Subject: New desk monitor for offices

We supply office furniture and IT to mid-sized firms and want our own 32-inch computer monitor, 2560 x 1440, with an adjustable stand. Staff share desks, so each user must be able to set it by hand, and it must stay where it is left. We expect to sell 60,000 a year as a middle-priced product.

The screen should move at least 110 mm in height and come within 50 mm of the desk at its lowest, upright. It should tilt from 4 degrees forward to 20 degrees back, swivel 40 degrees each way and turn to portrait. Raising or lowering should take no more than 30 N. Tilting should take 10 to 30 N at the top edge.

Desks are crowded. Facing forward, the base may cover 400 mm by 310 mm at most. The display head may be 65 mm deep, not counting the stand's mount, and the whole may weigh 15 kg. It must stay upright on a 10 degree slope in every position.

Some customers will use their own arms, so the head must come off and fit a VESA 100 x 100 mount with M4 screws. The user should be able to put the stand together with ordinary hand tools.

It needs two HDMI inputs, a 3.5 mm audio socket, speakers, keys for the picture settings and a 7 x 3 mm slot for a cable lock. Mains comes through an IEC 60320 C14 inlet, 100 to 240 V, at no more than 60 W. It must run without a fan in a normal office and meet IEC 62368-1.

---

**Weight, reach and tipping**

The head decides the stand. I add it up at 7.1 kg, or 70 N, with its centre of mass about 63 mm ahead of the tilt axis and 30 mm below it. The stand comes to about 7 kg, so the total is 14.1 kg.

Portrait sets the height of the tilt axis. The head is 730 x 430 mm and hangs from a point 22 mm above its centre, so turned on end it reaches 365 mm below the axis. I put the axis 407.5 mm above the desk at full height. While the head turns, its far corner swings at 435 mm, which would strike the desk if the screen were upright. Tilted fully back, it passes about 28 mm above the desk. The user therefore raises and tilts the head before turning it.

The column leans 6 degrees forward, so 130 mm of travel along it gives 129 mm of height. At the bottom the upright screen's edge is 41 mm above the desk.

**Thin head**

LEDs spread behind the picture would need some 25 mm of air in front of them. In place of a 3 mm light guide that takes the head from 55 to about 77 mm, over the limit. I light the guide from its lower edge with 96 LEDs at 0.2 W, about 20 W. Their bars have an aluminium core, because 0.2 W through 0.8 mm of plain FR4 over 7.2 x 4 mm would cost up to 19 K. Shallow grooves in the guide turn the light forward; a reflector lies behind it, and two diffusers and a prism film in front.

The bought LCD cell stands in a polycarbonate mould frame, between foam strips. Frame and optics are shut in between a PC-ABS bezel and a drawn steel back pan. The long mouldings grow more than the pan: (75 - 12) x 10^-6 x 358 mm x 30 K is 0.7 mm sideways, and the pan's holes give 0.75 mm of float. The top corner screws, 417 mm above the sill screws, also rise 0.8 mm, about 1 mm in all, so the holes along the top and upper sides must be widened.

Behind the pan a galvanised steel shield, 1 mm thick, holds the power board, the main board and the mains inlet. It also carries the head: four M4 clinch nuts in its raised bosses form the VESA pattern, so the load goes from mount to steel and not through the plastic cover. Its vent holes are 3 mm, for the fire enclosure. The leads' duct in its underside, 36 x 14 mm, must still be closed round them. Air enters through the chin and leaves at the top.

**Holding 77 N at any height**

With yoke and carriage, 77 N moves up and down. Friction alone would have to exceed 77 N, and lifting would then take over 150 N. A gas spring pushes harder as its rod goes in; a rise of a quarter is 19 N, about all the friction I can allow. I choose two constant-force strip springs of 39 N each. They are coiled on acetal spools that ride with the carriage, with their free ends bolted high on the spine.

An acetal shoe pressed on the spine with 67 N adds about 13 N of friction at a coefficient of 0.2. Spools and slides bring the total to an estimated 20 N, which also covers springs that are 10% weak.

The carriage runs on two bought ball slides. The head's weight acts about 108 mm in front of them, or 7.5 N·m, which the 110 mm runners take as a couple of about 70 N. Rubber buffers end the travel. The spine is a lipped channel, 82 x 25 mm in 2 mm steel. The head's moment and a pull at its top edge make about 26 N·m at the foot, which is about 21 MPa in the gross section.

With the head off, the springs would throw the carriage up, so a thumb screw locks it at the bottom.

**Tilt against a light base**

The head's moment about the tilt axis is 4.2 to 4.85 N·m. If friction alone held it, pushing the head back up would take 9.7 N·m, or 50 N at the top edge, 193 mm above the axis. A torsion spring of 3.6 mm wire round the shaft therefore carries the head, to within an estimated 1.25 N·m at the ends of the range. Two pairs of hardened, greased washers hold the rest. Four disc springs, nested in pairs, press them with 1.87 kN, and 2 x 0.13 x 1870 N x 0.007 m gives 3.4 N·m. In single file they would give 1.8 N·m. That is only 3 N at the top edge in places, and a weak tilt spring with worn washers could then let the head settle about 3 degrees from full back tilt. At 3.4 N·m, a third lost to wear still leaves 2.3, against 1.6 with the spring 10% weak.

Portrait uses a separate bolt through the mount plate, set to 5 N·m. The head's imbalance on its side is 70 N x 0.03 m, or 2.1 N·m.

**Swivel under the whole base**

A bearing between column and base would have to fit in the 88 mm wide foot, at a radius of 44 mm at most. I let the whole base turn on a steel disc that stays on the desk, with acetal pads at 141 mm. The same play then rocks the head about a third as much, and no bearing is bought. The price is that the base's corners sweep a 498 mm circle.

Twelve rubber feet stand on a 143.5 mm radius, so the tipping line stays at least 138 mm from the axis whichever way the head faces. A 4 mm steel base plate weighs 3.7 kg and keeps the mass low. The column's foot stands 97 mm behind the axis. On a 352 x 276 mm base, with the column 40 mm further forward, a pull of about 16 N at the head's top edge would lift the rear feet, and tilting takes up to 24 N.

**Making it at 60,000 a year**

This volume pays for hard tools. Covers, bezel and frames are injection moulded, with draft and cored bosses. Pan, shield, spine, brackets and plates are pressed; the swivel's lug and the pivot's peg are half-sheared in the die and so cost no extra parts. Yoke and foot are die cast in aluminium, then drilled and tapped; the yoke's friction faces are also milled. Shafts and the swivel screw are cold headed. Films and insulator are cut with steel-rule dies. Cell, slides, strip springs, disc springs, speakers, inlet and standard fasteners are bought.

**From pan to carton**

The head is built face up on its pan: LED carriers and bars, reflector, guide, films, mould frame, cell. The cell's tails fold round the pan's edge and the bezel closes it. Turned over, it takes the lower cover with keys and speakers, then the shield with its boards, then the rear frame and electronics cover.

The hinge is stacked on a dummy pin while a fixture winds its spring; the shaft then pushes the pin out. Carriage, spools, slides and brake follow, and the whole goes down into the spine before the foot and the column's covers.

Base and column are packed apart. The user drives four captive M5 screws from below, through holes in the turntable, with a hex key. Four M4 cross-head screws then hold the head.

**Check against the brief**

- C14 inlet: met. Lock slot: 7 x 3 mm, but through 4 mm of cover and steel; to be tested with common locks. If they don't seat, the cover must be cut back to the steel. Picture, inputs, sound and keys: missed so far. Cell, speakers, keys and the sockets' openings have their places, but the main board is a bare blank in the model: its circuit must still be laid out for the scaler chip that is bought.
- Head depth 65 mm: met, 55 mm.
- Height 110 mm, lowest edge 50 mm: met, 129 mm, and 40 mm under the keys.
- Tilt and swivel: met, 5 degrees forward to 22 back, and 45 each way.
- Portrait: met, but the head must first be raised and tilted back.
- Lifting force 30 N: about 21 N estimated, and 1.1 x 78 - 77 + 20 = 29 N downward with springs 10% strong; to be tested.
- Stays where it is left: 20 N of friction against a mismatch of 1 N in the lift, and 3.4 against 1.25 N·m in the tilt; to be tested.
- Tilting force 10 to 30 N: (3.4 ± 1.25) N·m over 193 mm is 11 to 24 N; to be tested. A spring 10% weak gives only 9 N, so its preload must be set more closely. Portrait: missed, 3.4 N·m over 365 mm is 9 N; the buyer must say whether the range applies there. A forward pull at the top edge lifts the rear feet at 138 N x (138 - 20) mm / 610 mm, or about 27 N, so there is little to spare, and the tilt nut may be set to 3.9 N·m at most.
- Slope of 10 degrees: tilted fully back, the centre of mass is (7.1 x 60 - 7 x 20) / 14.1 = 20 mm ahead of the swivel axis and about 245 mm up. That gives 26 degrees; to be tested.
- Base: met, 398 x 308 mm, which leaves 2 mm for the moulding's tolerance. Mass, 15 kg: not yet shown, 14.1 kg as calculated, but the boards' components aren't chosen; to be weighed with them.
- VESA mount and hand tools: met, four M4 nuts at 100 x 100 mm, a 3 mm hex key and a cross-head driver.
- 100 to 240 V, 60 W, no fan, IEC 62368-1: missed so far. The power board is a bare blank too: its circuit must still be laid out, for 50 W. Power, temperatures and safety are then to be tested.
- Middle price: not costed; parts and tools must be, against a target asked of the buyer.

Weak spots remain. The base cover's ledge is only 1.5 mm thick; its strength must be worked out. The mount has no hook, so the head is laid face down to fit the stand, at the desk's edge because the base reaches past the screen; a hook must be added to the mount plate.

design.py (build123d, millimetres) builds the pieces and their assembly, and ends with product, the parts list, where each made piece names the folder of its shop programs. Its other words: bodies: what moves as one, the first standing still; joins: how the copies of a body hold; joints: a tree, each at 0 in the pose drawn; after: joints that move first; holds_by: the pair that keeps a setting, or hand, or load; flexible: thin and springy; stops: copies that meet at the end of a range; springs: their two ends; cables: drawn only; order: each copy with the way it comes from, and how far; show: about six seconds of the product at work; comes_out: pulls right out; limbs: a latch, tab or flap that bends as part of its piece; yearly: how many are made in a year; spec: the ratings, loads, sizes and flows of such a product. Part 1 of 2:

FILE: design.py
"""32-inch LCD monitor on a stand that lifts, tilts, swivels and pivots."""
from math import acos, atan2, cos, degrees, hypot, log, radians, sin, tan

from build123d import *


CUT = Mode.SUBTRACT
WALL, DRAFT = 2, 1
PILOT, BOSS, CLEAR_3, CLEAR_4, CLEAR_5 = 2.3, 6, 3.2, 4.5, 5.5


def pair(x, y):
    return [(-x, y), (x, y)]


# Head: x to the right seen from behind, y up, z rearward from the back of the frame.
HEAD_W, HEAD_H, HEAD_T, HEAD_R, FRAME_W = 730, 430, 16, 4, 12
SCREW_X, SCREW_Y, TOP_PITCH, SIDE_PITCH, SIDE_FIRST = 358.5, 208.5, 140, 133, 105
FRAME_SCREWS = [(TOP_PITCH * (i - 2.5), SCREW_Y) for i in range(6)] + [p for i in range(3) for p in pair(SCREW_X, SIDE_FIRST - i * SIDE_PITCH)]
TAIL_PITCH, TAIL_W, TAIL_T, TAIL_Y, TAIL_LAP = 116, 36, 0.1, -206.4, 2  # the cell's six chip-on-film tails
TAIL_XS = [TAIL_PITCH * (i - 2.5) for i in range(6)]
SILL_SCREWS = pair(TAIL_PITCH, -SCREW_Y) + pair(2 * TAIL_PITCH, -SCREW_Y)
FLOAT = 0.75  # at each screw, for the long mouldings' shrinkage and growth
PAN_W, PAN_H, PAN_T, PAN_STEP, PAN_BEND = 724, 424, 1, 2, 1.5
BORDER_X, BORDER_TOP, BORDER_LOW = 352.8, 202.8, -152
FIELD_X, FIELD_TOP, FIELD_LOW, FIELD_DEPTH, FIELD_SLOPE, FIELD_R = 344.5, 195, -126, 4, 35, 8
LOWER_X, LOWER_TOP, LOWER_Z, LOWER_FLAT, LOWER_END = 352.7, -126.5, 9, 290, 2.2
LOWER_SCREWS, TONGUE_Y, TONGUE_L = pair(135, -138), -185, 30
BOX_X, BOX_TOP, BOX_Z, BOX_R, BOX_RIB = 160, 120, 39, 10, 0.8
RIB_FIRST, RIB_PITCH, RIBS = 106, 8.1, 29
VENT_PITCH, VENTS, GRILLE_X, GRILLE_TOP, GRILLE_PITCH, GRILLE_SLOTS = 4, 73, 58, -147, 4.2, 16
CHIN_TOP, CHIN_LOW, CHIN_X, CHIN_SLOPE, NOTCH_X, NOTCH_Y = -134, -199, 47, 22, 20, -175
CHIN_SCREWS, WELL, DIMPLE_Y = pair(35, -193), 30, -195
MAINS_BAY = (-23, 23, 46, 26)  # y, z, length, height
PORT_BAY = (0, 24.5, 110, 19)
LOCK_AT, LOCK = (-140, -84), (7, 3)  # security slot, 7 x 3
VESA, VESA_Y = 100, 22  # VESA MIS-D 100, M4
VESA_HOLES = pair(VESA / 2, VESA / 2) + pair(VESA / 2, -VESA / 2)
VESA_POSTS = [(x, y + VESA_Y) for x, y in VESA_HOLES]
VESA_BOSS, COVER_SCREWS, SPACER = 10, pair(25, VESA_Y + VESA / 2), (7, 4.3, WALL)

# Display
PICTURE_W, PICTURE_H, PICTURE_Y = 698, 393, 2.5
CELL_W, CELL_H, CELL_T, CELL_Z, FOAM_W, FOAM_T = 706, 401, 1.6, -13.3, 3, 1  # the foam is squeezed by 30%
STACK_W, STACK_H, FILM_W, FILM_H, FILM_T, GUIDE_T = 705, 401, 707, 402.5, 0.25, 3  # 2.7 of room across for the acrylic to grow
FACET, YIELD = 0.02, 0.85  # depth of the guide's V grooves, and the share of the light that they turn forward
STACK_Z = -FIELD_DEPTH - PAN_T
MID_W, MID_H, MID_WALL, LEDGE_Z = 710.6, 410.6, 1.5, (-11, -9.3)
LEDS, LED_PITCH, LED_H, LED_GAP = 48, 7.2, 0.8, 0.5  # a bar's; the pitch runs on across the joint
BAR_L, BAR_W, BAR_T, BAR_X, BAR_Z = LEDS * LED_PITCH - 0.4, 4, 0.8, LEDS * LED_PITCH / 2, -7.1
CARRIER, CARRIER_L, CARRIER_X, CARRIER_Y, JIG_HOLES = (18, 6, 2), 344, 181, -203.6, pair(150, 10)
TAPE_L, TAPE_X, TAPE_T = 336, 177, 0.2
BAR_Y = CARRIER_Y + CARRIER[2] + TAPE_T
TOE_X, TOE_H = 347.5, TAPE_T + BAR_T + LED_H + LED_GAP  # guide and films stand on the carriers by two toes, which set the LEDs' gap
STACK_Y = CARRIER_Y + CARRIER[2] + TOE_H
LEAD_HOLE, LEAD_D, DRIVER, DRIVER_Y = (0, -196), 12, (620, 20, 1, 3), -168

# Electronics
SHIELD_X, SHIELD_TOP, SHIELD_LOW, SHIELD_Z, SHIELD_T, SHIELD_FOOT = 150, 104, -110, 36, 1, 12.5
DUCT, DUCT_Z, MESH_D, MESH_PITCH = (36, 14, 3), 14, 3, 5  # a fire enclosure's holes: 3 mm at most (IEC 62368-1)
SHIELD_SCREWS = pair(110, SHIELD_TOP + 7.5) + pair(110, SHIELD_LOW - 7.5)
BOARD_T, BOARD_Z, POWER_Z, PORT_Z = 1.6, 30, 32, 25
POWER_AT, POWER_SIZE, POWER_HOLES = (50, 22), (140, 84), pair(65, 37) + pair(65, -37)
MAIN_AT, MAIN_SIZE, MAIN_HOLES = (-103.5, 0), (90, 140), pair(39, 64) + pair(39, -64)
POWER_PLUGS = {"mains": (-61, -17), "dc": (44, 34)}
MAIN_PLUGS = {"dc": (-38, 48), "panel": (-38, 12), "light": (-24, -63), "keys": (-3, -63), "sound": (14, -63)}
KEYS_PLUG, BAR_PADS = (30, 3.8), (2.2, 6.2)
HDMI_Y, HDMI_HOLE, JACK_X, JACK_Y, JACK_HOLE = (25, -1), (22, 12), 35.6, -36, 10  # HDMI type A, 3.5 mm jack; the holes pass the plugs' grips
INLET_Y, INLET_Z, INLET_CUT, EARTH_AT = -19, 23, (27.4, 19.8), (132, -55)  # IEC 60320 C14
SPEAKERS, SPEAKER_EARS = pair(72, -150), 22
SPEAKER_SCREWS = [(x + dx, y) for x, y in SPEAKERS for dx in (-SPEAKER_EARS, SPEAKER_EARS)]
KEYS_AT, KEYS_SIZE, KEYS_T, KEY_POSTS, KEY_PITCH, KEY_ARM = (-140, -195), (120, 16), 1, pair(55, 2) + [(-3, 2)], 18, 10
KEY_XS, LAMP_X = [KEY_PITCH * i - 30 for i in range(5)], 55
SWITCH_TIP, KEY_GAP, KEY_ARM_Y = -8.3, 0.3, -13

# Hinge: origin on the tilt axis, which stands AXIS_BACK behind the frame.
AXIS_Y, AXIS_Z, AXIS_BACK, TILT, LEAN = -9.5, 407.5, 64, 3.5, 6
TILT_RANGE = (-1.5, 25.5)
MOUNT, MOUNT_Z, MOUNT_H, PLATE, STEEL = 120, BOX_Z - AXIS_BACK, 8, 114, 2.5
DISC_D, HOOD_W, HOOD_H, HOOD_R = 92, 76, 47, 18
DISC_Z = MOUNT_Z + MOUNT_H + 0.5
# inside the hinge
PEG_R, PEG_D, PEG_H, PIVOT_D, PIVOT_WASHER, SQUARE = 23, 6, 1.5, 12, (38, 12.2, 0.5), 8
PEG_AT = (PEG_R * cos(radians(45)), PEG_R * sin(radians(45)))
BRACKET_Z, EAR_X, EAR_R, HORN_R = MOUNT_Z + STEEL + PIVOT_WASHER[2], 21, 11, 15
HOOD_SCREWS = pair(30, -18.5)
ARM_IN, ARM_OUT, ARM_H, CROSS_Z, WING_H, NECK_D, NECK_YS = 16, 19.4, 20, (12.5, 17.5), 8, 12, (4, -30)
SHAFT_D, SHAFT_L, TILT_WASHER, DISC_SPRING, SLEEVE = 8, 58.5, (19, 8.2, 0.8), (16, 8.2, 0.9), (15, 3)
SHAFT_HEAD, SHAFT_NECK, SHAFT_PLAIN, SHAFT_PLAY = (15, 3), 2.3, 46.5, 0.2
BOLT_HEAD, BOLT_JOURNAL, BOLT_NECK, BOLT_L = (19, 2), 3.2, 5.5, 12.8
PIP_D, PIP_H, PIP_Z, EAR_OPEN = 3, 0.7, -12, 0.5  # the ears are bent half a degree open, 0.35 of play for the stack, and the nut draws them in
# The torsion spring (EN 10270-1 DH wire) carries the head's moment; its preload includes the angle that the coil loses in seating on the sleeve.
# Tilt: four disc springs, nested in pairs (2 kN over 0.5 mm), press two greased pairs of keyed washers; the nut is set to 3.4 N m.
# Pivot: two nested disc springs (2 kN); the nut is set to 5 N m.
WIRE, COIL_R, COIL_PITCH, COILS, PRELOAD, TILT_DISCS = 3.6, 10, 3.7, 7, 90, 4
SLEEVE_L = 2 * ARM_IN - 0.05

# Column: origin on the tilt axis at full height, y up the column, z rearward.
COLUMN_W, COLUMN_TOP, COLUMN_R, COLUMN_Z, SEAM_Y, COLUMN_LOW = 94, 31.5, 8, (29, 55), -181, 20
BACK_EDGE, BACK_CROWN, BACK_FLAT = 61.5, 65, 43
PLINTH_W, PLINTH_Z, PLINTH_TOP = 88, (31.5, 57, 62.5), -394.5
# inside the column
STROKE, SHEET = 130, 2
SPINE_X, SPINE_Z, SPINE_LIP, SPINE_TOP = 41, (32, 57), 31, 28
RAIL_Z = sum(SPINE_Z) / 2
CARRIAGE_X, CARRIAGE_Z, CARRIAGE_TOP, CARRIAGE_LOW = 30, 34.5, 13, -72
SLIDE_W, SLIDE_T, RUNNER_L, RUNNER_Y, BUFFER = 20, 9, 110, -45, (12, 8, 0, 5)  # ball slides, with a rubber buffer at each end
OVERRUN = 7  # room above carriage and yoke for the buffers' stroke, when the lift is let go without the head
RAIL_Y, RAIL_ROOM = RUNNER_Y - STROKE / 2, RUNNER_L + STROKE + 2 * BUFFER[1]
RAIL_SCREWS, RUNNER_SCREWS = (-25, -95, -215), (4, -60)
LOCK_Y, LOCK_Z, LOCK_L, LOCK_IN = RUNNER_Y + RUNNER_L / 2 - STROKE + 1.7, 41, 16, 5  # screwed in, the lock stands over the lowered runner
RAIL_THREADS = [(0, y - RAIL_Y) for y in RAIL_SCREWS] + [(LOCK_Z - RAIL_Z, LOCK_Y - RAIL_Y)]
SPOOL_Y, SPOOL_D, SPOOL_L, COIL_ROOM, STRIP_X, STRIP_W, STRIP_T, ANCHOR_Y = -85, 17, 27, 11.2, 15.5, 22, 0.51, 8  # two springs of 39 N carry 77 N
SPOOL_Z, COIL_D = SPINE_Z[1] - SHEET - COIL_ROOM, SPOOL_D + 8 * STRIP_T  # four turns lie on the spool at full height, clear of the spine
SHOE_Y, SHOE_D, SHOE_H, SHOE_WIRE, SHOE_FREE = -50, 8, 9, 1.2, 12  # pressed on the spine with 67 N; with spools and slides, 20 N of friction
SHOE_ROOM = SPINE_Z[1] - SHEET - SHOE_H - CARRIAGE_Z - STEEL
UPPER_POSTS, LOWER_POSTS = pair(26.5, CARRIAGE_TOP + OVERRUN + BOSS / 2), pair(22, -250) + pair(22, -320)
CATCH_YS, CATCH_Z, CATCH_D, CATCH_H = (-8, -140, -270, -370), 44.5, 5, 0.8
SPINE_SCREWS, FOOT_XS, FOOT_TOP = pair(22, -348) + pair(22, -382), (-33, -11, 11, 33), -340

# Base: origin on the floor, on the swivel axis.
BASE_W, BASE_D, BASE_R, BASE_Z, TIER_IN, TIER_Y, TIER_FRONT = 398, 308, 6, (3.5, 10, 14), 4, 23.5, 11
GROOVE_PITCH, GROOVES = 4, 32
# under the base
SOLE_Z, SOLE_T, SEAT, SEAT_H, SEAT_Y = 4.5, 4, (96, 40, 8), 3, -97
BASE_SCREWS = pair(178, -136) + pair(178, 10)
TABLE_D, TABLE_T, TABLE_Z, PAD_R, FEET_R, PADS, SWIVEL, SWIVEL_R = 300, 1.5, 2, 141, 143.5, 12, 45, 40
LUG_D, LUG_H, SWIVEL_HEAD, SHOULDER, RELIEF, SWIVEL_L = 8, 1.8, (13, 1.5), (8, 2.7), (4, 0.8), 7.2
HUB_DS, HUB_H, KEEPER, KEEPER_SINK, ACCESS_D = (16, 22), 2, (8, 5, 0.5), 10, 11  # the hubs keep the swivel screw's head 2.3 above the desk
SEAT_Z, FOOT_SCREWS = SOLE_Z + SOLE_T + SEAT_H, [(x, SEAT_Y) for x in FOOT_XS]

COLUMN = Pos(0, AXIS_Y, AXIS_Z) * Rot(X=90 - LEAN)
HINGE = Pos(0, AXIS_Y, AXIS_Z) * Rot(X=90 - TILT)
HEAD = HINGE * Pos(0, -VESA_Y, -AXIS_BACK)
FLIP, RIGHT, LEFT = Rot(Y=180), Rot(Y=90), Rot(Y=-90)
POWER, MAIN, KEYS = Pos(*POWER_AT, POWER_Z) * FLIP, Pos(*MAIN_AT, BOARD_Z) * FLIP, Pos(*KEYS_AT)
LOCK_SCREW = COLUMN * Pos(SHEET - CARRIAGE_X - SLIDE_T - LOCK_L, LOCK_Y, LOCK_Z) * LEFT
POWER_POSTS = [(POWER_AT[0] + x, POWER_AT[1] + y) for x, y in POWER_HOLES]
MAIN_POSTS = [(MAIN_AT[0] + x, MAIN_AT[1] + y) for x, y in MAIN_HOLES]


def level(z):
    return Plane.XY.offset(z)


def desk(z):
    """The level plane z above the floor, as the column's pieces see it."""
    return Plane(COLUMN.inverse() * Pos(Z=z))


def block(w, h, r, z0, z1, draft=0, at=((0, 0),), mode=Mode.ADD):
    """Rectangular pads or pockets from z0, narrowing toward z1."""
    with BuildSketch(level(z0)) as outline, Locations(*at):
        RectangleRounded(w, h, r) if r else Rectangle(w, h)
    return extrude(outline.sketch, z1 - z0, taper=draft, mode=mode)


def post(d, z0, z1, draft=0, at=((0, 0),), mode=Mode.ADD):
    """Round bosses or holes from z0, narrowing toward z1."""
    with BuildSketch(level(z0)) as outline, Locations(*at):
        Circle(d / 2)
    return extrude(outline.sketch, z1 - z0, taper=draft, mode=mode)


def emboss(d, h, z, t, at=((0, 0),)):
    """Round bosses with a flat top d across, pressed h up from a sheet whose underside is z."""
    for start, mode in ((z + t, Mode.ADD), (z, CUT)):
        post(d + 2 * h, start, start + h, 45, at, mode)


def folded(plane, corners, t, r, width):
    """Sheet bent along its outside corners, which run anticlockwise."""
    turns = [Vector(p) for p in corners]
    lefts = [(b - a).normalized().rotate(Axis.Z, 90) * t for a, b in zip(turns, turns[1:])]
    inside = [p + u + v for p, u, v in zip(turns, [Vector(), *lefts], [*lefts, Vector()])]
    with BuildSketch(plane) as section:
        Polygon(*turns, *inside[::-1], align=None)
        for points, radius in ((turns, r + t), (inside, r)):
            fillet([v for v in section.vertices() if any((Vector(v) - p).length < 0.01 for p in points[1:-1])], radius)
    return extrude(section.sketch, width / 2, both=True)


def flat_edges(part, z):
    return part.edges().filter_by(lambda e: abs(e.bounding_box().min.Z - z) + abs(e.bounding_box().max.Z - z) < 0.01)


def make_ring(outer, bore, t):
    with BuildPart() as ring:
        post(outer, 0, t)
        post(bore, 0, t, mode=CUT)
    return ring.part


def make_plate(w, h, r, t, holes=(), d=CLEAR_3):
    with BuildPart() as plate:
        block(w, h, r, 0, t)
        if holes:
            post(d, 0, t, at=holes, mode=CUT)
    return plate.part


# ---- Head ----
def make_bezel():
    floor, seat, screws = WALL - HEAD_T, -PAN_STEP - PAN_T, FRAME_SCREWS + SILL_SCREWS
    with BuildPart() as bezel:
        block(HEAD_W, HEAD_H, HEAD_R, -WALL, -HEAD_T, DRAFT)
        fillet(flat_edges(bezel, -HEAD_T), 1.5)
        block(HEAD_W - 2 * WALL, HEAD_H - 2 * WALL, HEAD_R - WALL, -WALL, floor, DRAFT, mode=CUT)
        block(PICTURE_W + 3.5, PICTURE_H + 3.5, 1.5, -HEAD_T, floor, 20, [(0, PICTURE_Y)], CUT)
        post(BOSS, floor, seat, 0.5, screws)
        block(1.4, 3, 0, floor, seat - 1, 0.5, [(x, y * 1.019) for x, y in screws if abs(y) == SCREW_Y])
        block(3, 1.4, 0, floor, seat - 1, 0.5, [(x * 1.011, y) for x, y in screws if abs(x) == SCREW_X])
        post(PILOT + 0.1, seat, floor + 0.5, 0.5, screws, CUT)
    return bezel.part


def make_rear_frame():
    with BuildPart() as frame:
        block(HEAD_W, HEAD_H, HEAD_R, -WALL, 0, DRAFT)
        block(HEAD_W - 2 * FRAME_W, HEAD_H, 5, -WALL, 0, at=[(0, -FRAME_W)], mode=CUT)
        fillet(flat_edges(frame, 0), 0.6)
        block(8, TONGUE_L + 1, 0, -WALL, -1, at=pair(HEAD_W / 2 - FRAME_W, TONGUE_Y), mode=CUT)
        with Locations(*FRAME_SCREWS):
            CounterSinkHole(CLEAR_3 / 2, 3, counter_sink_angle=90)
    return frame.part


def pan_form(drop, margin=0):
    """All that lies in front of the pan's back (drop 0) or of its inside (drop PAN_T)."""
    step, slope = drop * tan(radians(22.5)), drop * tan(radians(FIELD_SLOPE / 2))
    with BuildPart() as form:
        block(PAN_W + 2 * margin, PAN_H + 2 * margin, 2, -30, -PAN_STEP - drop)
        block(2 * (BORDER_X - step), BORDER_TOP - BORDER_LOW - 2 * step, 5 - step, -PAN_STEP - drop, -drop, 45, [(0, (BORDER_TOP + BORDER_LOW) / 2)])
        with BuildSketch(level(-drop)) as field:
            with Locations((0, FIELD_LOW)):
                Rectangle(2 * FIELD_X, FIELD_TOP - FIELD_LOW, align=(Align.CENTER, Align.MIN))
                Rectangle(2 * BOX_X, BOX_TOP - FIELD_LOW, align=(Align.CENTER, Align.MIN), mode=CUT)
            fillet(field.vertices(), FIELD_R)
            if drop:
                offset(amount=slope)
        extrude(amount=-FIELD_DEPTH, taper=90 - FIELD_SLOPE, mode=CUT)
        fillet(flat_edges(form, -drop), PAN_BEND + PAN_T - drop)
        roots = flat_edges(form, -PAN_STEP - drop).filter_by(lambda e: abs(e.center().X) < BORDER_X + 1 and abs(e.center().Y) < BORDER_TOP + 1)
        fillet(roots + flat_edges(form, -FIELD_DEPTH - drop), PAN_BEND + drop)
    return form.part


def make_back_pan():
    with BuildPart() as pan:
        add(pan_form(0))
        add(pan_form(PAN_T, 5), mode=CUT)
        post(2.9 + 2 * FLOAT, -5, 1, at=FRAME_SCREWS, mode=CUT)
        block(2.9 + 2 * FLOAT, CLEAR_3, 1.5, -5, 1, at=SILL_SCREWS, mode=CUT)
        post(3, -5, 1, at=[p for x, y in JIG_HOLES for p in pair(CARRIER_X + x, CARRIER_Y + y)], mode=CUT)  # jig pins place the LED carriers
        post(5.4, -5, 1, at=SHIELD_SCREWS + LOWER_SCREWS, mode=CUT)  # for M4 clinch nuts
        post(LEAD_D, -5, 1, at=[LEAD_HOLE], mode=CUT)
        block(TAIL_W + 6, 20, 1.5, -5, 1, at=[(x, TAIL_Y - 9.3) for x in TAIL_XS], mode=CUT)  # open notches for the tails
    return pan.part


def lower_form(inset):
    """The lower cover's outside (inset 0) or its hollow (inset WALL)."""
    top, end = LOWER_Z - inset, LOWER_END - inset
    with BuildPart() as form:
        with BuildSketch(Plane.XZ):
            with BuildLine():
                TangentArc((LOWER_FLAT, top), (LOWER_X + 1, end), tangent=(1, 0))
                Polyline((LOWER_X + 1, end), (LOWER_X + 1, -WALL), (0, -WALL))
                Line((0, top), (LOWER_FLAT, top))
                mirror(about=Plane.YZ)
            make_face()
        extrude(amount=HEAD_H)
        block(2 * LOWER_X + 4 * inset, HEAD_H / 2 + LOWER_TOP - 2 * inset, 0, -WALL, LOWER_Z, DRAFT, [(0, (LOWER_TOP - HEAD_H / 2) / 2)], Mode.INTERSECT)
    return form.part


def make_lower_cover():
    inside, posts = LOWER_Z - WALL, [(KEYS_AT[0] + x, KEYS_AT[1] + y) for x, y in KEY_POSTS]
    with BuildPart() as cover:
        add(lower_form(0))
        fillet(cover.edges().filter_by(lambda e: e.bounding_box().min.Z > 1), 0.8)
        add(lower_form(WALL), mode=CUT)
        block(HEAD_W, 8, 0, -WALL, 0, at=[(0, LOWER_TOP)], mode=CUT)
        post(8, LOWER_Z, LOWER_Z - 0.4, 20, [(0, DIMPLE_Y)], CUT)
        # tongues under the frame, cable way, key notches and bosses
        block(2, TONGUE_L, 0, -WALL, 1, DRAFT, pair(LOWER_X - 1, TONGUE_Y))
        block(5, TONGUE_L, 0, -WALL, -1.05, at=pair(LOWER_X + 1.3, TONGUE_Y))
        block(70, 8, 0, 0, inside - 1, 3, [(0, LOWER_TOP)], CUT)
        block(11.4, 6, 0, -WALL, 5.3, DRAFT, [(KEYS_AT[0] + x, -HEAD_H / 2) for x in KEY_XS], CUT)
        block(3.1, 6, 0, -WALL, 3, 0.5, [(KEYS_AT[0] + LAMP_X, -HEAD_H / 2)], CUT)
        post(13.5, inside, 0, DRAFT, LOWER_SCREWS)
        post(9.8, LOWER_Z, WALL, DRAFT, LOWER_SCREWS, CUT)
        post(CLEAR_4, 0, WALL, at=LOWER_SCREWS, mode=CUT)
        post(BOSS, inside, 1.5, 0.5, CHIN_SCREWS + SPEAKER_SCREWS)
        post(PILOT, 1.5, LOWER_Z, at=CHIN_SCREWS + SPEAKER_SCREWS, mode=CUT)
        post(6, inside, 5, 0.5, posts)
        post(4.6, 5, KEYS_T, 0.5, posts)
        post(1.7, KEYS_T, inside + 0.5, at=posts, mode=CUT)
    return cover.part

def box_form(inset):
    """The electronics cover's outside (inset 0) or its hollow (inset WALL)."""
    half = [(BOX_X, BOX_TOP), (BOX_X, CHIN_TOP - 1), (CHIN_X, CHIN_LOW), (NOTCH_X, CHIN_LOW), (NOTCH_X, NOTCH_Y)]
    with BuildPart() as form:
        with BuildSketch() as outline:
            Polygon(*[(-x, y) for x, y in half], *half[::-1], align=None)
            fillet(outline.vertices().group_by(Axis.Y)[-1], BOX_R)
            if inset:
                offset(amount=-inset, kind=Kind.INTERSECTION)
        extrude(amount=BOX_Z - (inset and inset + BOX_RIB), taper=DRAFT)
        split(bisect_by=Plane(Pos(0, CHIN_TOP, BOX_Z) * Rot(X=CHIN_SLOPE)).offset(-inset), keep=Keep.BOTTOM)
        block(WELL + 2 * inset, WELL + 2 * inset, 2 + inset, BOX_Z, LOWER_Z + WALL - inset, DRAFT, pair(NOTCH_X + 1.5 + WELL / 2, CHIN_LOW), CUT)
    return form.part

def box_windows():
    """What the side cores form: mains bay, port bay and top vents."""
    cutters = []
    for plane, (y, z, length, height) in ((Plane.YZ.offset(BOX_X - 3), MAINS_BAY), (Plane.YZ.offset(-BOX_X - 47), PORT_BAY)):
        with BuildSketch(plane) as window, Locations((y, z)):
            RectangleRounded(length, height, 1.5)
        cutters.append(extrude(window.sketch, 50, mode=Mode.PRIVATE))
    with BuildSketch(Plane.XZ.offset(-BOX_TOP - 47)) as vents, Locations((0, 10)), GridLocations(VENT_PITCH, 0, VENTS, 1):
        Rectangle(2, 14)
    return [*cutters, extrude(vents.sketch, 50, mode=Mode.PRIVATE)]


def make_electronics_cover():
    rise = (CHIN_TOP - CHIN_LOW) / (BOX_X - CHIN_X)
    with BuildPart() as cover:
        add(box_form(0))
        fillet(flat_edges(cover, BOX_Z).filter_by(lambda e: e.center().Y > CHIN_TOP + 1), 0.8)
        add(box_form(WALL), mode=CUT)
        block(HEAD_W, 200, 0, 0, LOWER_Z, DRAFT, [(0, LOWER_TOP + 0.3 - 100)], CUT)
        with BuildSketch(Plane.YZ), Locations(*[(RIB_FIRST - i * RIB_PITCH, BOX_Z) for i in range(RIBS)]):
            Polygon((-3.5, 0), (-0.6, -BOX_RIB), (0.6, -BOX_RIB), (1.4, 0), align=None)
        extrude(amount=BOX_X, both=True, mode=CUT)
        with BuildSketch(level(LOWER_Z + 3)):
            for i in range(GRILLE_SLOTS):
                x = GRILLE_X + i * GRILLE_PITCH
                with Locations(*pair(x, GRILLE_TOP)):
                    Rectangle(2.4, max(GRILLE_TOP - CHIN_LOW - (x - CHIN_X) * rise - 5, 2.4), align=(Align.CENTER, Align.MAX))
        extrude(amount=BOX_Z, mode=CUT)
        add(box_windows(), mode=CUT)
        block(*LOCK, 0.5, 30, BOX_Z, at=[LOCK_AT], mode=CUT)
        post(CLEAR_3, LOWER_Z, 15, at=CHIN_SCREWS, mode=CUT)
        # under the mount plate
        post(VESA_BOSS + 6.6, 30, BOX_Z, at=VESA_POSTS, mode=CUT)
        post(PIVOT_WASHER[0] + 2, 30, BOX_Z, at=[(0, VESA_Y)], mode=CUT)
        post(9, SHIELD_Z, BOX_Z, at=COVER_SCREWS)
        with Locations(*[(x, y, BOX_Z) for x, y in COVER_SCREWS]):
            CounterSinkHole(CLEAR_3 / 2, 3, 4, 90)
    return cover.part


def make_mould_frame():
    front, back = WALL - HEAD_T, -PAN_STEP - PAN_T
    with BuildPart() as frame:
        for start, end in ((LEDGE_Z[0], front), (LEDGE_Z[0], back)):
            block(MID_W, MID_H, 1.5, start, end, 0.5)
        for start, end in ((front, LEDGE_Z[0]), (back, LEDGE_Z[1])):
            block(MID_W - 2 * MID_WALL + 0.1, MID_H - 2 * MID_WALL + 0.1, 0.5, start, end, 0.5, mode=CUT)
        block(PICTURE_W + 3, PICTURE_H + 3, 1, *LEDGE_Z, at=[(0, PICTURE_Y)], mode=CUT)
        block(TAIL_W + 6, 6, 0, front, LEDGE_Z[0], 3, [(x, -MID_H / 2) for x in TAIL_XS], CUT)
        post(BOSS + 2 * FLOAT, front, back, at=FRAME_SCREWS, mode=CUT)
        rib = PICTURE_Y - CELL_H / 2 + MID_H / 2 - 1  # the cell stands on these, one each side of each tail
        block(1.4, rib, 0, LEDGE_Z[0], front + 0.4, 0.5, [(x + dx, 1 + (rib - MID_H) / 2) for x in TAIL_XS for dx in (-TAIL_W, TAIL_W)])
    return frame.part


def toes(w, t):
    """At the lower corners of a sheet of the optical stack."""
    block(w / 2 - TOE_X, TOE_H, 0, 0, t, at=pair((w / 2 + TOE_X) / 2, -TOE_H / 2))


def make_film():  # cut from bought optical film, whose prisms and coatings are not drawn
    with BuildPart() as film:
        block(FILM_W, FILM_H, 0, 0, FILM_T, at=[(0, FILM_H / 2)])
        toes(FILM_W, FILM_T)
    return film.part


def make_light_guide():
    """Each V groove in its back takes FACET / GUIDE_T of the light that is left, so they close up from 3.1 to 0.5 apart and the face is lit evenly."""
    keep = 1 - FACET / GUIDE_T
    ys = [STACK_H / YIELD * (1 - keep**i) for i in range(1, int(log(1 - YIELD, keep)))]
    back = [p for y in ys[::-1] for p in ((y + FACET, GUIDE_T), (y, GUIDE_T - FACET), (y - FACET, GUIDE_T))]
    with BuildPart() as guide:
        with BuildSketch(Plane.YZ.offset(-STACK_W / 2)):
            Polygon((0, 0), (STACK_H, 0), (STACK_H, GUIDE_T), *back, (0, GUIDE_T), align=None)
        extrude(amount=STACK_W)
        toes(STACK_W, GUIDE_T)
    return guide.part


def make_led_carrier():
    leg, upright, t = CARRIER
    with BuildPart() as carrier:
        with BuildSketch(Plane.YZ):
            Polygon((0, 0), (leg, 0), (leg, t), (t, t), (t, upright), (0, upright), align=None)
        extrude(amount=CARRIER_L / 2, both=True)
        post(3, 0, t, at=JIG_HOLES, mode=CUT)
    return carrier.part


def make_led_bar():
    return make_plate(BAR_L, BAR_W, 0, BAR_T)


def make_shield():
    middle, length, t = (SHIELD_TOP + SHIELD_LOW) / 2, SHIELD_TOP - SHIELD_LOW, SHIELD_T
    with BuildPart() as shield:
        folded(Plane.YZ, [(SHIELD_TOP, 2 * t), (SHIELD_TOP, SHIELD_Z), (SHIELD_LOW, SHIELD_Z), (SHIELD_LOW, 2 * t)], t, t, 2 * SHIELD_X - 8)
        folded(Plane.YZ, [(SHIELD_TOP - t, 5), (SHIELD_TOP - t, 0), (SHIELD_TOP + SHIELD_FOOT, 0)], t, t, 2 * SHIELD_X - 8)
        folded(Plane.YZ, [(SHIELD_LOW - SHIELD_FOOT, 0), (SHIELD_LOW + t, 0), (SHIELD_LOW + t, 5)], t, t, 2 * SHIELD_X - 8)
        folded(Plane.XZ.offset(-middle), [(SHIELD_X, 0.5), (SHIELD_X, SHIELD_Z), (-SHIELD_X, SHIELD_Z), (-SHIELD_X, 0.5)], t, t, length - 8)
        post(CLEAR_4, 0, t, at=SHIELD_SCREWS, mode=CUT)
        emboss(VESA_BOSS, BOX_Z - SHIELD_Z, SHIELD_Z - t, t, VESA_POSTS)
        post(PILOT + t, SHIELD_Z - t, SHIELD_Z - t - 0.8, at=COVER_SCREWS)
        for d, spots in ((5.4, VESA_POSTS), (4.2, POWER_POSTS + MAIN_POSTS), (4, [EARTH_AT]), (PILOT, COVER_SCREWS)):
            post(d, 30, BOX_Z, at=spots, mode=CUT)
        block(*LOCK, 0.5, 30, SHIELD_Z, at=[LOCK_AT], mode=CUT)
        with BuildSketch(Plane.XZ), Locations(*pair(80, SHIELD_Z / 2)), GridLocations(MESH_PITCH, MESH_PITCH, 20, 5):
            Circle(MESH_D / 2)
        extrude(amount=length, both=True, mode=CUT)
        with BuildSketch(Plane.XZ), Locations((0, DUCT_Z)):
            RectangleRounded(*DUCT)
        extrude(amount=length, mode=CUT)
        with BuildSketch(Plane.YZ), Locations((INLET_Y, INLET_Z)):
            RectangleRounded(*INLET_CUT, 1)
        extrude(amount=SHIELD_X, mode=CUT)
        with BuildSketch(Plane.YZ):
            with Locations(*[(y, PORT_Z) for y in HDMI_Y]):
                RectangleRounded(*HDMI_HOLE, 1)
            with Locations((JACK_Y, PORT_Z + 1)):
                Circle(JACK_HOLE / 2)
        extrude(amount=-SHIELD_X, mode=CUT)
    return shield.part


def make_power_board():
    return make_plate(*POWER_SIZE, 0, BOARD_T, POWER_HOLES)


def make_main_board():
    with BuildPart() as board:
        add(make_plate(*MAIN_SIZE, 0, BOARD_T, MAIN_HOLES))
        post(1.7, 0, BOARD_T, at=[(JACK_X + dx, JACK_Y) for dx in (-3.4, 3.6)], mode=CUT)  # the jack's pegs
    return board.part


def make_key_board():
    return make_plate(*KEYS_SIZE, 0, KEYS_T, KEY_POSTS, 2.4)


def make_insulator():
    return make_plate(POWER_SIZE[0] + 6, POWER_SIZE[1] + 4, 2, 0.5, POWER_HOLES, 4.5)


def make_key_strip():
    edge = -HEAD_H / 2 - KEYS_AT[1]
    with BuildPart() as strip:
        block(2 * KEY_POSTS[1][0], 4, 0, 3.2, 5, at=[(0, -2)])
        post(8, 5, KEYS_T, 0.5, KEY_POSTS)
        block(2, -KEY_ARM_Y - 1.5, 0, 3.2, 5, at=[(x - KEY_ARM - 1, KEY_ARM_Y / 2 - 1.25) for x in KEY_XS])
        block(KEY_ARM + 1, 1, 0, 2.5, 5, at=[(x - KEY_ARM / 2 - 0.5, KEY_ARM_Y) for x in KEY_XS])
        block(2, SWITCH_TIP - KEY_GAP - edge, 0, 5, KEYS_T + 0.2, 0.5, [(x, (SWITCH_TIP - KEY_GAP + edge) / 2) for x in KEY_XS])
        block(10.4, 3, 1, 5, -1.6, DRAFT, [(x, edge + 0.2) for x in KEY_XS])
        post(4.8, 5, KEYS_T, 0.6, KEY_POSTS, CUT)
    return strip.part


def make_lens():
    with BuildPart() as lens:
        block(3, 11.9, 0, 0, 5, 0.5, [(0, 5.95)])
        block(6, 2, 0, 0, LOWER_Z, 0.5, [(0, 3.2)])
    return lens.part


# ---- Hinge ----
def make_mount_plate():
    with BuildPart() as plate:
        add(make_plate(PLATE, PLATE, 3, STEEL, VESA_HOLES, CLEAR_4))
        post(PIVOT_D + 0.15, 0, STEEL, mode=CUT)
        post(7, 0, STEEL, at=HOOD_SCREWS, mode=CUT)
        post(PEG_D, STEEL, STEEL + PEG_H, at=[PEG_AT])
        post(PEG_D, 0, PEG_H, at=[PEG_AT], mode=CUT)
    return plate.part


def make_mount_cover():
    with BuildPart() as cover:
        block(MOUNT, MOUNT, 4, 0, MOUNT_H, DRAFT)
        fillet(flat_edges(cover, MOUNT_H), 1)
        block(MOUNT - 2 * WALL, MOUNT - 2 * WALL, 2, 0, MOUNT_H - WALL, DRAFT, mode=CUT)
        post(12.5, MOUNT_H - WALL, STEEL, DRAFT, VESA_HOLES)
        post(9.4, MOUNT_H, STEEL + WALL, DRAFT, VESA_HOLES, CUT)
        post(SPACER[0] + 0.1, 0, MOUNT_H, at=VESA_HOLES, mode=CUT)  # steel spacers take the screws' clamp
        post(DISC_D - 10, 0, MOUNT_H, mode=CUT)
    return cover.part


def hood_form(inset):
    """The hood's outside (inset 0) or its hollow (inset WALL)."""
    r, top = HOOD_R - inset, DISC_Z + WALL
    flank = atan2(HOOD_H / 2, top) - acos(HOOD_R / hypot(HOOD_H / 2, top))
    y, z = r * sin(flank), r * cos(flank)
    root = y + (z - DISC_Z) / tan(flank)
    with BuildPart() as form:
        with BuildSketch(Plane.YZ):
            with BuildLine():
                Polyline((-y, z), (-root, DISC_Z), (root, DISC_Z), (y, z))
                ThreePointArc((y, z), (0, r), (-y, z))
            make_face()
        extrude(amount=HOOD_W, both=True)
        block(HOOD_W - 2 * inset, DISC_D, 0, DISC_Z, HOOD_R + 1, DRAFT, mode=Mode.INTERSECT)
    return form.part


def make_hinge_cover():
    seat, opening = BRACKET_Z + STEEL, 2 * (EAR_X + STEEL) + 3
    with BuildPart() as cover:
        add(hood_form(0))
        fillet(cover.edges().filter_by(lambda e: abs(e.center().X) > 30 and e.center().Z > DISC_Z + 1), 1)
        post(DISC_D, DISC_Z, DISC_Z + WALL, 3)
        add(hood_form(WALL), mode=CUT)
        # screw bosses and the opening for the yoke
        with BuildPart(mode=Mode.PRIVATE) as bosses:
            post(BOSS + 0.4, 5, seat, 0.5, HOOD_SCREWS)
            add(hood_form(WALL / 2) + Pos(Z=DISC_Z) * Box(DISC_D, DISC_D, 6, align=(Align.CENTER, Align.CENTER, Align.MAX), mode=Mode.PRIVATE), mode=Mode.INTERSECT)
        add(bosses.part)
        post(PILOT + 0.1, seat, seat + 11, 0.5, HOOD_SCREWS, CUT)
        block(opening + 1, 60, 0, HOOD_R + 1, DISC_Z + WALL, DRAFT, [(0, -25)], CUT)
        block(opening + 1, 60, 0, HOOD_R + 1, 3, DRAFT, mode=CUT)
        block(NECK_D + 3, 19, 1, DISC_Z + WALL, DISC_Z, DRAFT, [(0, NECK_YS[1])], CUT)
    return cover.part


def make_tilt_bracket():
    outer, root = EAR_X + STEEL, ARM_H / 2
    with BuildPart() as bracket:
        folded(Plane.XZ, [(-outer, HORN_R), (-outer, BRACKET_Z), (outer, BRACKET_Z), (outer, HORN_R)], STEEL, STEEL, 2 * HORN_R)
        with BuildSketch(Plane.YZ):
            Circle(HORN_R)
            split(bisect_by=Plane.XZ, keep=Keep.BOTTOM)
            for tilt in TILT_RANGE:  # the horns meet the yoke's wings at both ends of the tilt
                Rectangle(WING_H, 20, TILT - LEAN - tilt, (Align.CENTER, Align.MIN), CUT)
            Circle(EAR_R)
            Rectangle(2 * root, -BRACKET_Z, align=(Align.CENTER, Align.MAX))
        extrude(amount=outer, both=True, mode=Mode.INTERSECT)
        with BuildSketch(level(BRACKET_Z)):
            with Locations((0, PEG_AT[1] - PEG_D / 2)):  # this edge stops the pivot's peg
                RectangleRounded(35, 34, 1, align=(Align.CENTER, Align.MAX))
            with Locations((0, HOOD_SCREWS[0][1] - 0.5)):
                RectangleRounded(72, 11, 3)
        extrude(amount=STEEL)
        block(SQUARE + 0.1, SQUARE + 0.1, 0, BRACKET_Z, BRACKET_Z + STEEL, mode=CUT)
        post(3.5, BRACKET_Z, BRACKET_Z + STEEL, at=[(0, HOOD_SCREWS[0][1])], mode=CUT)  # the die's pilot
        with Locations(*[Pos(x, y, BRACKET_Z) * FLIP for x, y in HOOD_SCREWS]):
            CounterSinkHole(CLEAR_3 / 2, 3, STEEL, 90)
        with BuildSketch(Plane.YZ):
            Circle(SHAFT_D / 2 + 0.05)
        extrude(amount=outer, mode=CUT)
        with BuildSketch(Plane.YZ):
            Rectangle(SQUARE + 0.1, SQUARE + 0.1)
        extrude(amount=-outer, mode=CUT)
        for x, mode in ((EAR_X, Mode.ADD), (outer, CUT)):  # half-sheared pips key the ear washers
            with Locations(*[Pos(s * (x - PIP_H / 2), 0, PIP_Z) * RIGHT for s in (-1, 1)]):
                Cylinder(PIP_D / 2, PIP_H, mode=mode)
    return bracket.part


def yoke_casting(stock=0, draft=0):
    """The yoke before its holes; the arms' faces carry stock and draft until they are milled."""
    (front, back), top, low = CROSS_Z, ARM_H / 2, NECK_YS[1] - NECK_D / 2
    with BuildPart() as yoke:
        with BuildSketch(Plane.YZ):
            with BuildLine():
                Polyline((top - 0.4, 0), (top, front), (-top, front), (0.4 - top, 0))
                TangentArc((0.4 - top, 0), (top - 0.4, 0), tangent=(0.4, -front))
            make_face()
        extrude(amount=ARM_OUT + 2, both=True)
        block(ARM_OUT - ARM_IN + 2 * stock, 2 * ARM_H, 0, front, -top, draft, pair((ARM_IN + ARM_OUT) / 2, 0), Mode.INTERSECT)
        block(2 * ARM_OUT + 1.6, 31, 1, front, back, 2, [(0, top - 15)])
        block(NECK_D + 1, 1 - low, 1, front, back, 2, [(0, low / 2)])
        block(2 * (EAR_X + STEEL) + 1, WING_H, 0, front, back, 1)
        post(NECK_D, back, CARRIAGE_Z, 1.2, [(0, y) for y in NECK_YS])
        block(5, NECK_YS[0] - NECK_YS[1] - 6, 0, back, CARRIAGE_Z, 1.2, [(0, sum(NECK_YS) / 2)])
    return yoke.part


def make_yoke():
    with BuildPart() as yoke:
        add(yoke_casting())
        Cylinder(SHAFT_D / 2, 2 * EAR_X, rotation=(0, 90, 0), mode=CUT)
        post(5, CARRIAGE_Z, CARRIAGE_Z - 12, at=[(0, y) for y in NECK_YS], mode=CUT)
        post(4.2, CARRIAGE_Z, CROSS_Z[0], at=[(0, y) for y in NECK_YS], mode=CUT)
    return yoke.part


def make_tilt_shaft():
    with BuildPart() as shaft:
        post(SHAFT_HEAD[0], -SHAFT_HEAD[1], 0)
        fillet(flat_edges(shaft, -SHAFT_HEAD[1]), 1)
        block(SQUARE, SQUARE, 0, 0, SHAFT_NECK)
        post(SHAFT_D - SHAFT_PLAY, 0, SHAFT_PLAIN)
        post(SHAFT_D, SHAFT_PLAIN, SHAFT_L)
        chamfer(flat_edges(shaft, SHAFT_L), 0.6)
    return shaft.part


def make_pivot_bolt():
    with BuildPart() as bolt:
        post(BOLT_HEAD[0], -BOLT_HEAD[1], 0)
        fillet(flat_edges(bolt, -BOLT_HEAD[1]), 0.8)
        post(PIVOT_D, 0, BOLT_JOURNAL)
        block(SQUARE, SQUARE, 0, 0, BOLT_NECK)
        post(SHAFT_D - 0.65 * 1.25, 0, BOLT_L)
        post(SHAFT_D, BOLT_NECK + 1.3, BOLT_L)
        chamfer(flat_edges(bolt, BOLT_L), 0.6)
    return bolt.part


def make_tilt_washer():  # its flat edge lies on the yoke's cross plate
    d, bore, t = TILT_WASHER
    with BuildPart() as washer:
        with BuildSketch():
            Circle(d / 2)
            Rectangle(CROSS_Z[0] - 0.05, d, align=(Align.MAX, Align.CENTER))
            fillet(vertices().group_by(Axis.X)[0], 0.5)
            Circle(bore / 2, mode=CUT)
        extrude(amount=t)
    return washer.part


def make_ear_washer():  # its tail takes the pip of the bracket's ear
    d, bore, t = TILT_WASHER
    with BuildPart() as washer:
        post(d, 0, t)
        block(16, 7, 3, 0, t, at=[(-PIP_Z - 4.5, 0)])
        post(bore, 0, t, mode=CUT)
        post(PIP_D + 0.1, 0, t, at=[(-PIP_Z, 0)], mode=CUT)
    return washer.part


def make_pivot_washer():
    return make_ring(*PIVOT_WASHER)


def make_sleeve():
    return make_ring(SLEEVE[0], SLEEVE[0] - 2 * SLEEVE[1], SLEEVE_L)


def spring_legs():
    """Each leg's tip and where it leaves the coil, and the angle that the wire wraps: one presses on the bracket, one on the yoke."""
    tips = [(COLUMN.inverse() * HINGE * Pos(0, -18, BRACKET_Z + STEEL + WIRE / 2 - 0.31)).position, Vector(0, -17, CROSS_Z[0] - WIRE / 2)]
    angles = [atan2(t.Z, t.Y) + s * acos(COIL_R / t.length) for t, s in zip(tips, (1, -1))]
    wrap = degrees(angles[1] - angles[0]) + 360 * COILS
    xs = [Vector(s * wrap / 720 * COIL_PITCH, 0, 0) for s in (-1, 1)]
    return [(t + x, Vector(0, cos(a), sin(a)) * COIL_R + x) for t, a, x in zip(tips, angles, xs)], wrap


def make_tilt_spring():
    legs, _ = spring_legs()
    length = 2 * legs[1][1].X + WIRE
    with BuildPart() as spring:
        add(RIGHT * Pos(Z=-length / 2) * make_ring(2 * COIL_R + WIRE + 0.02, 2 * COIL_R - WIRE - 0.02, length + 0.01))
        for tip, root in legs:
            with BuildSketch(Plane(tip, z_dir=root - tip)):
                Circle(WIRE / 2 - 0.01)
            extrude(amount=(root - tip).length)
    return spring.part

# ---- Column ----
def make_carriage():
    low = SPOOL_Y - 9
    with BuildPart() as carriage:
        corners = [(-CARRIAGE_X, 53), (-CARRIAGE_X, CARRIAGE_Z), (CARRIAGE_X, CARRIAGE_Z), (CARRIAGE_X, 53)]
        folded(Plane.XZ.offset(-(CARRIAGE_TOP + low) / 2), corners, STEEL, 2, CARRIAGE_TOP - low)
        block(3 * CARRIAGE_X, 40, 0, CARRIAGE_Z, CARRIAGE_Z + 4.5, at=[(0, CARRIAGE_LOW - 20)], mode=CUT)
        post(CLEAR_5, CARRIAGE_Z, RAIL_Z, at=[(0, y) for y in NECK_YS], mode=CUT)
        post(4, CARRIAGE_Z, RAIL_Z, at=[(0, SHOE_Y)], mode=CUT)
        with BuildSketch(Plane.YZ):
            with Locations(*[(y, RAIL_Z) for y in RUNNER_SCREWS]):
                Circle(1.5)
            with Locations((SPOOL_Y, SPOOL_Z)):
                Circle(3.05)
        extrude(amount=CARRIAGE_X, both=True, mode=CUT)
    return carriage.part


def make_brake_shoe():
    with BuildPart() as shoe:
        Cone(SHOE_D / 2, SHOE_D / 2 - 0.1, SHOE_H, align=(Align.CENTER, Align.CENTER, Align.MIN))
        chamfer(flat_edges(shoe, SHOE_H), 0.8)
        post(4.3, 0, SHOE_H - WALL, 0.5, mode=CUT)
    return shoe.part


def make_brake_spring():
    return make_ring(SHOE_D, SHOE_D - 2 * SHOE_WIRE, SHOE_ROOM)


def make_spool():
    with BuildPart() as spool:
        post(SPOOL_D, 0, SPOOL_L / 2, 0.5)
        post(SPOOL_D - 3.6, SPOOL_L / 2, 1, DRAFT, mode=CUT)
        post(9.2, 1, SPOOL_L / 2, DRAFT)
        post(6.4, SPOOL_L / 2, 0, 0.5, mode=CUT)
        mirror(about=Plane.XY)
    return spool.part


def make_spine():
    (front, back), low = SPINE_Z, PLINTH_TOP + 0.2
    with BuildPart() as spine:
        corners = [(SPINE_LIP, front), (SPINE_X, front), (SPINE_X, back), (-SPINE_X, back), (-SPINE_X, front), (-SPINE_LIP, front)]
        folded(Plane.XZ.offset(-(SPINE_TOP + low) / 2), corners, SHEET, SHEET, SPINE_TOP - low)
        post(CLEAR_4, RAIL_Z, back, at=SPINE_SCREWS + pair(STRIP_X, ANCHOR_Y), mode=CUT)
        post(CLEAR_3, RAIL_Z, back, at=UPPER_POSTS + LOWER_POSTS, mode=CUT)
        with BuildSketch(Plane.YZ), Locations(*[(y, RAIL_Z) for y in RAIL_SCREWS]):
            Circle(CLEAR_3 / 2)
        extrude(amount=SPINE_X, both=True, mode=CUT)
        with BuildSketch(Plane.YZ), Locations((LOCK_Y, LOCK_Z)):
            Circle(CLEAR_3 / 2)
        extrude(amount=-SPINE_X, mode=CUT)
        with Locations(*[Pos(s * (SPINE_X + CATCH_H / 2), y, CATCH_Z) * RIGHT for s in (-1, 1) for y in CATCH_YS]):
            Cylinder(CATCH_D / 2, CATCH_H)
        with Locations(*[Pos(s * (SPINE_X - SHEET + CATCH_H / 2), y, CATCH_Z) * RIGHT for s in (-1, 1) for y in CATCH_YS]):
            Cylinder(CATCH_D / 2, CATCH_H, mode=CUT)
    return spine.part


def column_block(inset, z0, z1, draft, mode=Mode.ADD):
    """The column's outline, running on past its lower end."""
    return block(COLUMN_W - 2 * inset, 500 - 2 * inset, COLUMN_R - inset, z0, z1, draft, [(0, COLUMN_TOP - 250)], mode)


def column_front(posts):
    front, back = COLUMN_Z
    with BuildPart() as shell:
        column_block(0, back, front, DRAFT)
        fillet(flat_edges(shell, front), 3)
        column_block(WALL, back, front + WALL, DRAFT, CUT)
        fillet(flat_edges(shell, front + WALL), 1)
        post(BOSS + 0.2, front + WALL, SPINE_Z[1] - SHEET, 0.5, posts)
        post(PILOT + 0.1, SPINE_Z[1] - SHEET, front + WALL, 0.5, posts, CUT)
    return shell.part


def seam(side):
    return Plane(Pos(0, SEAM_Y + side * 0.1, COLUMN_Z[1]) * Rot(X=-90 + side * 0.5))


def lock_notch(mode=Mode.PRIVATE):
    return block(6, 4.6, 0, COLUMN_Z[1], LOCK_Z - 2.5, DRAFT, [(1 - COLUMN_W / 2, LOCK_Y)], mode)


def make_column_upper():
    front = COLUMN_Z[0]
    with BuildPart() as cover:
        add(column_front(UPPER_POSTS))
        split(bisect_by=seam(1), keep=Keep.TOP)
        # the yoke's slot, the lock's notch, and tongues behind the lower cover
        block(NECK_D + 1.5, 500, 6, front, front + WALL, at=[(0, NECK_YS[0] + NECK_D / 2 + OVERRUN - 250)], mode=CUT)
        lock_notch(CUT)
        block(16, 12, 1, front + WALL, front + WALL + 1.1, at=pair(19, SEAM_Y))
    return cover.part


def make_column_lower():
    with BuildPart() as cover:
        add(column_front(LOWER_POSTS))
        split(bisect_by=seam(-1), keep=Keep.BOTTOM)
        split(bisect_by=desk(COLUMN_LOW), keep=Keep.TOP)
    return cover.part


def crown(edge, top, half, mode=Mode.INTERSECT):
    """The arched rear face of column and foot."""
    radius = (half**2 + (top - edge) ** 2) / (2 * (top - edge))
    with BuildSketch(Plane.XZ) as arc, Locations((0, top - radius)):
        Circle(radius)
    return extrude(arc.sketch, 600, both=True, mode=mode)


def back_form(inset):
    """The column back's outside (inset 0) or its hollow (inset WALL)."""
    with BuildPart() as form:
        column_block(inset, COLUMN_Z[1], COLUMN_Z[1] + 1.4, DRAFT)
        extrude(form.faces().sort_by(Axis.Z)[-1], 8.8, taper=34 + inset)
        crown(BACK_EDGE - inset, BACK_CROWN - inset, BACK_FLAT)
    return form.part


def catch_windows(side):
    """What a side core forms in the column back's snap arms."""
    with BuildSketch(Plane.YZ.offset(side * (SPINE_X - 1))) as windows:
        for y in CATCH_YS:  # the top one locates the cover; the others leave room for shrinkage
            with Locations((y, CATCH_Z + 0.2)):
                Rectangle(CATCH_D + (0.6 if y == CATCH_YS[0] else 2), CATCH_D + 1)
    return extrude(windows.sketch, side * 50, mode=Mode.PRIVATE)


def make_column_back():
    x, tip, root = SPINE_X + 0.1, CATCH_Z - 6, BACK_EDGE - 1.2
    with BuildPart() as back:
        add(back_form(0))
        add(back_form(WALL), mode=CUT)
        split(bisect_by=desk(COLUMN_LOW), keep=Keep.TOP)
        for s in (-1, 1):  # snap arms
            with BuildPart(mode=Mode.PRIVATE) as arms:
                with BuildSketch(Plane.XZ):
                    Polygon(*[(s * u, z) for u, z in ((x, root), (x + 0.15, tip + 2), (x + 0.95, tip), (x + 1.55, tip), (x + 1.75, root))][::s], align=None)
                extrude(amount=500, both=True)
                block(2 * COLUMN_W, 12, 0, root, tip, DRAFT, [(0, y) for y in CATCH_YS], Mode.INTERSECT)
            add(arms.part)
            add(catch_windows(s), mode=CUT)
    return back.part


def foot_casting():
    web, (front, edge, top) = SPINE_Z[1] - SHEET, PLINTH_Z
    with BuildPart() as foot:
        for end in (front, top + 1):
            block(PLINTH_W, 60, 0, web, end, 1.5, [(0, PLINTH_TOP - 30)])
        crown(edge, top, PLINTH_W / 2)
        fillet(foot.edges().filter_by(Axis.Y).filter_by(lambda e: abs(e.center().X) > 40 and abs(e.center().Z - web) > 1), 1.2)
        split(bisect_by=desk(SEAT_Z), keep=Keep.TOP)
        # the tongue inside the spine
        block(58, FOOT_TOP - PLINTH_TOP + 2, 1.5, web, web - 4, 1.5, [(0, (FOOT_TOP + PLINTH_TOP) / 2 - 1)])
        post(9.5, web - 4, web - 14, 1.5, SPINE_SCREWS)
        with BuildPart(mode=Mode.PRIVATE) as gussets:
            block(4, 120, 0, web - 4, front + 3, 1.5, [(x, PLINTH_TOP) for x in (-22, 0, 22)])
            with BuildSketch(Plane.YZ):
                Polygon((PLINTH_TOP - 2, web), (PLINTH_TOP - 2, front + 3), (PLINTH_TOP + 8, front + 3), (FOOT_TOP - 4, web - 4), (FOOT_TOP - 4, web), align=None)
            extrude(amount=PLINTH_W, both=True, mode=Mode.INTERSECT)
        add(gussets.part)
    return foot.part


def make_foot():
    web = SPINE_Z[1] - SHEET
    with BuildPart() as foot:
        add(foot_casting())
        post(4, web, web - 9, at=SPINE_SCREWS, mode=CUT)
        post(3.3, web, web - 12, at=SPINE_SCREWS, mode=CUT)
        with BuildSketch(desk(SEAT_Z)), Locations(*FOOT_SCREWS):
            Circle(2.5)
        extrude(amount=12, mode=CUT)
    return foot.part


# ---- Base ----
def tier_form(inset):
    """The base cover's upper tier (inset 0) or its hollow; it falls toward the front."""
    _, step, top = BASE_Z
    w, d = BASE_W - 2 * TIER_IN, BASE_D - 2 * TIER_IN
    fall = degrees(atan2(top - TIER_FRONT, d / 2 - TIER_Y))
    with BuildPart() as form:
        block(w + 1 - 2 * inset, d + 1 - 2 * inset, 4.5 - inset / 2, step - 2.5, top - inset, 10)
        if not inset:
            chamfer(flat_edges(form, top), 0.9)
        split(bisect_by=Plane(Pos(0, TIER_Y, top - inset) * Rot(X=-fall)), keep=Keep.BOTTOM)
    return form.part


def make_base_cover():
    (low, step, top), sole = BASE_Z, SOLE_Z + SOLE_T
    fall = (top - TIER_FRONT) / (BASE_D / 2 - TIER_IN - TIER_Y)
    with BuildPart() as cover:
        block(BASE_W, BASE_D, BASE_R, low, step, 2)
        add(tier_form(0))
        fillet(flat_edges(cover, step).filter_by(lambda e: abs(e.center().X) > BASE_W / 2 - 2.5 or abs(e.center().Y) > BASE_D / 2 - 2.5), 1)
        block(BASE_W - 2 * WALL, BASE_D - 2 * WALL, BASE_R - WALL, low, sole, 2, mode=CUT)
        with BuildPart(mode=CUT):  # the hollow, less ribs that lie on the plate
            add(tier_form(2.3))
            block(1.4, BASE_D, 0, top - 2.3, sole - 1, 0.5, [(x, 0) for x in (-165, -120, -70, 70, 120, 165)], CUT)
        ys = [TIER_Y + 1 + i * GROOVE_PITCH for i in range(GROOVES)]
        with BuildSketch(Plane.YZ), Locations(*[(y, top - (y - TIER_Y) * fall) for y in ys]):
            Polygon((-1.1, 0.2), (-0.7, -0.7), (0.7, -0.7), (1.1, 0.2), align=None)
        extrude(amount=BASE_W, both=True, mode=CUT)
        with BuildPart(mode=CUT):  # the foot's window
            block(PLINTH_W + 0.6, 60, 1, top - 3, top, at=[(0, SEAT_Y - 15.2)])
            post(190 * 2, top - 3, top, at=[(0, SEAT_Y + 172.7)], mode=Mode.INTERSECT)
        post(BOSS, top - 2.3, SOLE_Z, 0.5, BASE_SCREWS)  # through the plate
        post(PILOT + 0.1, SOLE_Z, top - 1, 0.5, BASE_SCREWS, CUT)
    return cover.part


def make_base_plate():
    w, d, r = SEAT
    with BuildPart() as plate:
        add(make_plate(BASE_W - 2 * WALL - 2, BASE_D - 2 * WALL - 2, 4, SOLE_T, BASE_SCREWS, BOSS + 0.6))
        for z, mode in ((SOLE_T, Mode.ADD), (0, CUT)):
            block(w + 2 * SEAT_H, d + 2 * SEAT_H, r + SEAT_H, z, z + SEAT_H, 45, [(0, SEAT_Y)], mode)
        with Locations(*[(x, y, SOLE_T + SEAT_H) for x, y in FOOT_SCREWS]):  # the screws' keepers lie in the countersinks
            CounterSinkHole(CLEAR_5 / 2, KEEPER_SINK / 2, counter_sink_angle=90)
        emboss(HUB_DS[1], HUB_H, 0, SOLE_T)
        post(5, 0, SOLE_T + HUB_H, mode=CUT)
        post(LUG_D, 0, -LUG_H, at=[(SWIVEL_R, 0)])  # half-sheared stop of the swivel
        post(LUG_D, SOLE_T, SOLE_T - LUG_H, at=[(SWIVEL_R, 0)], mode=CUT)
    return plate.part
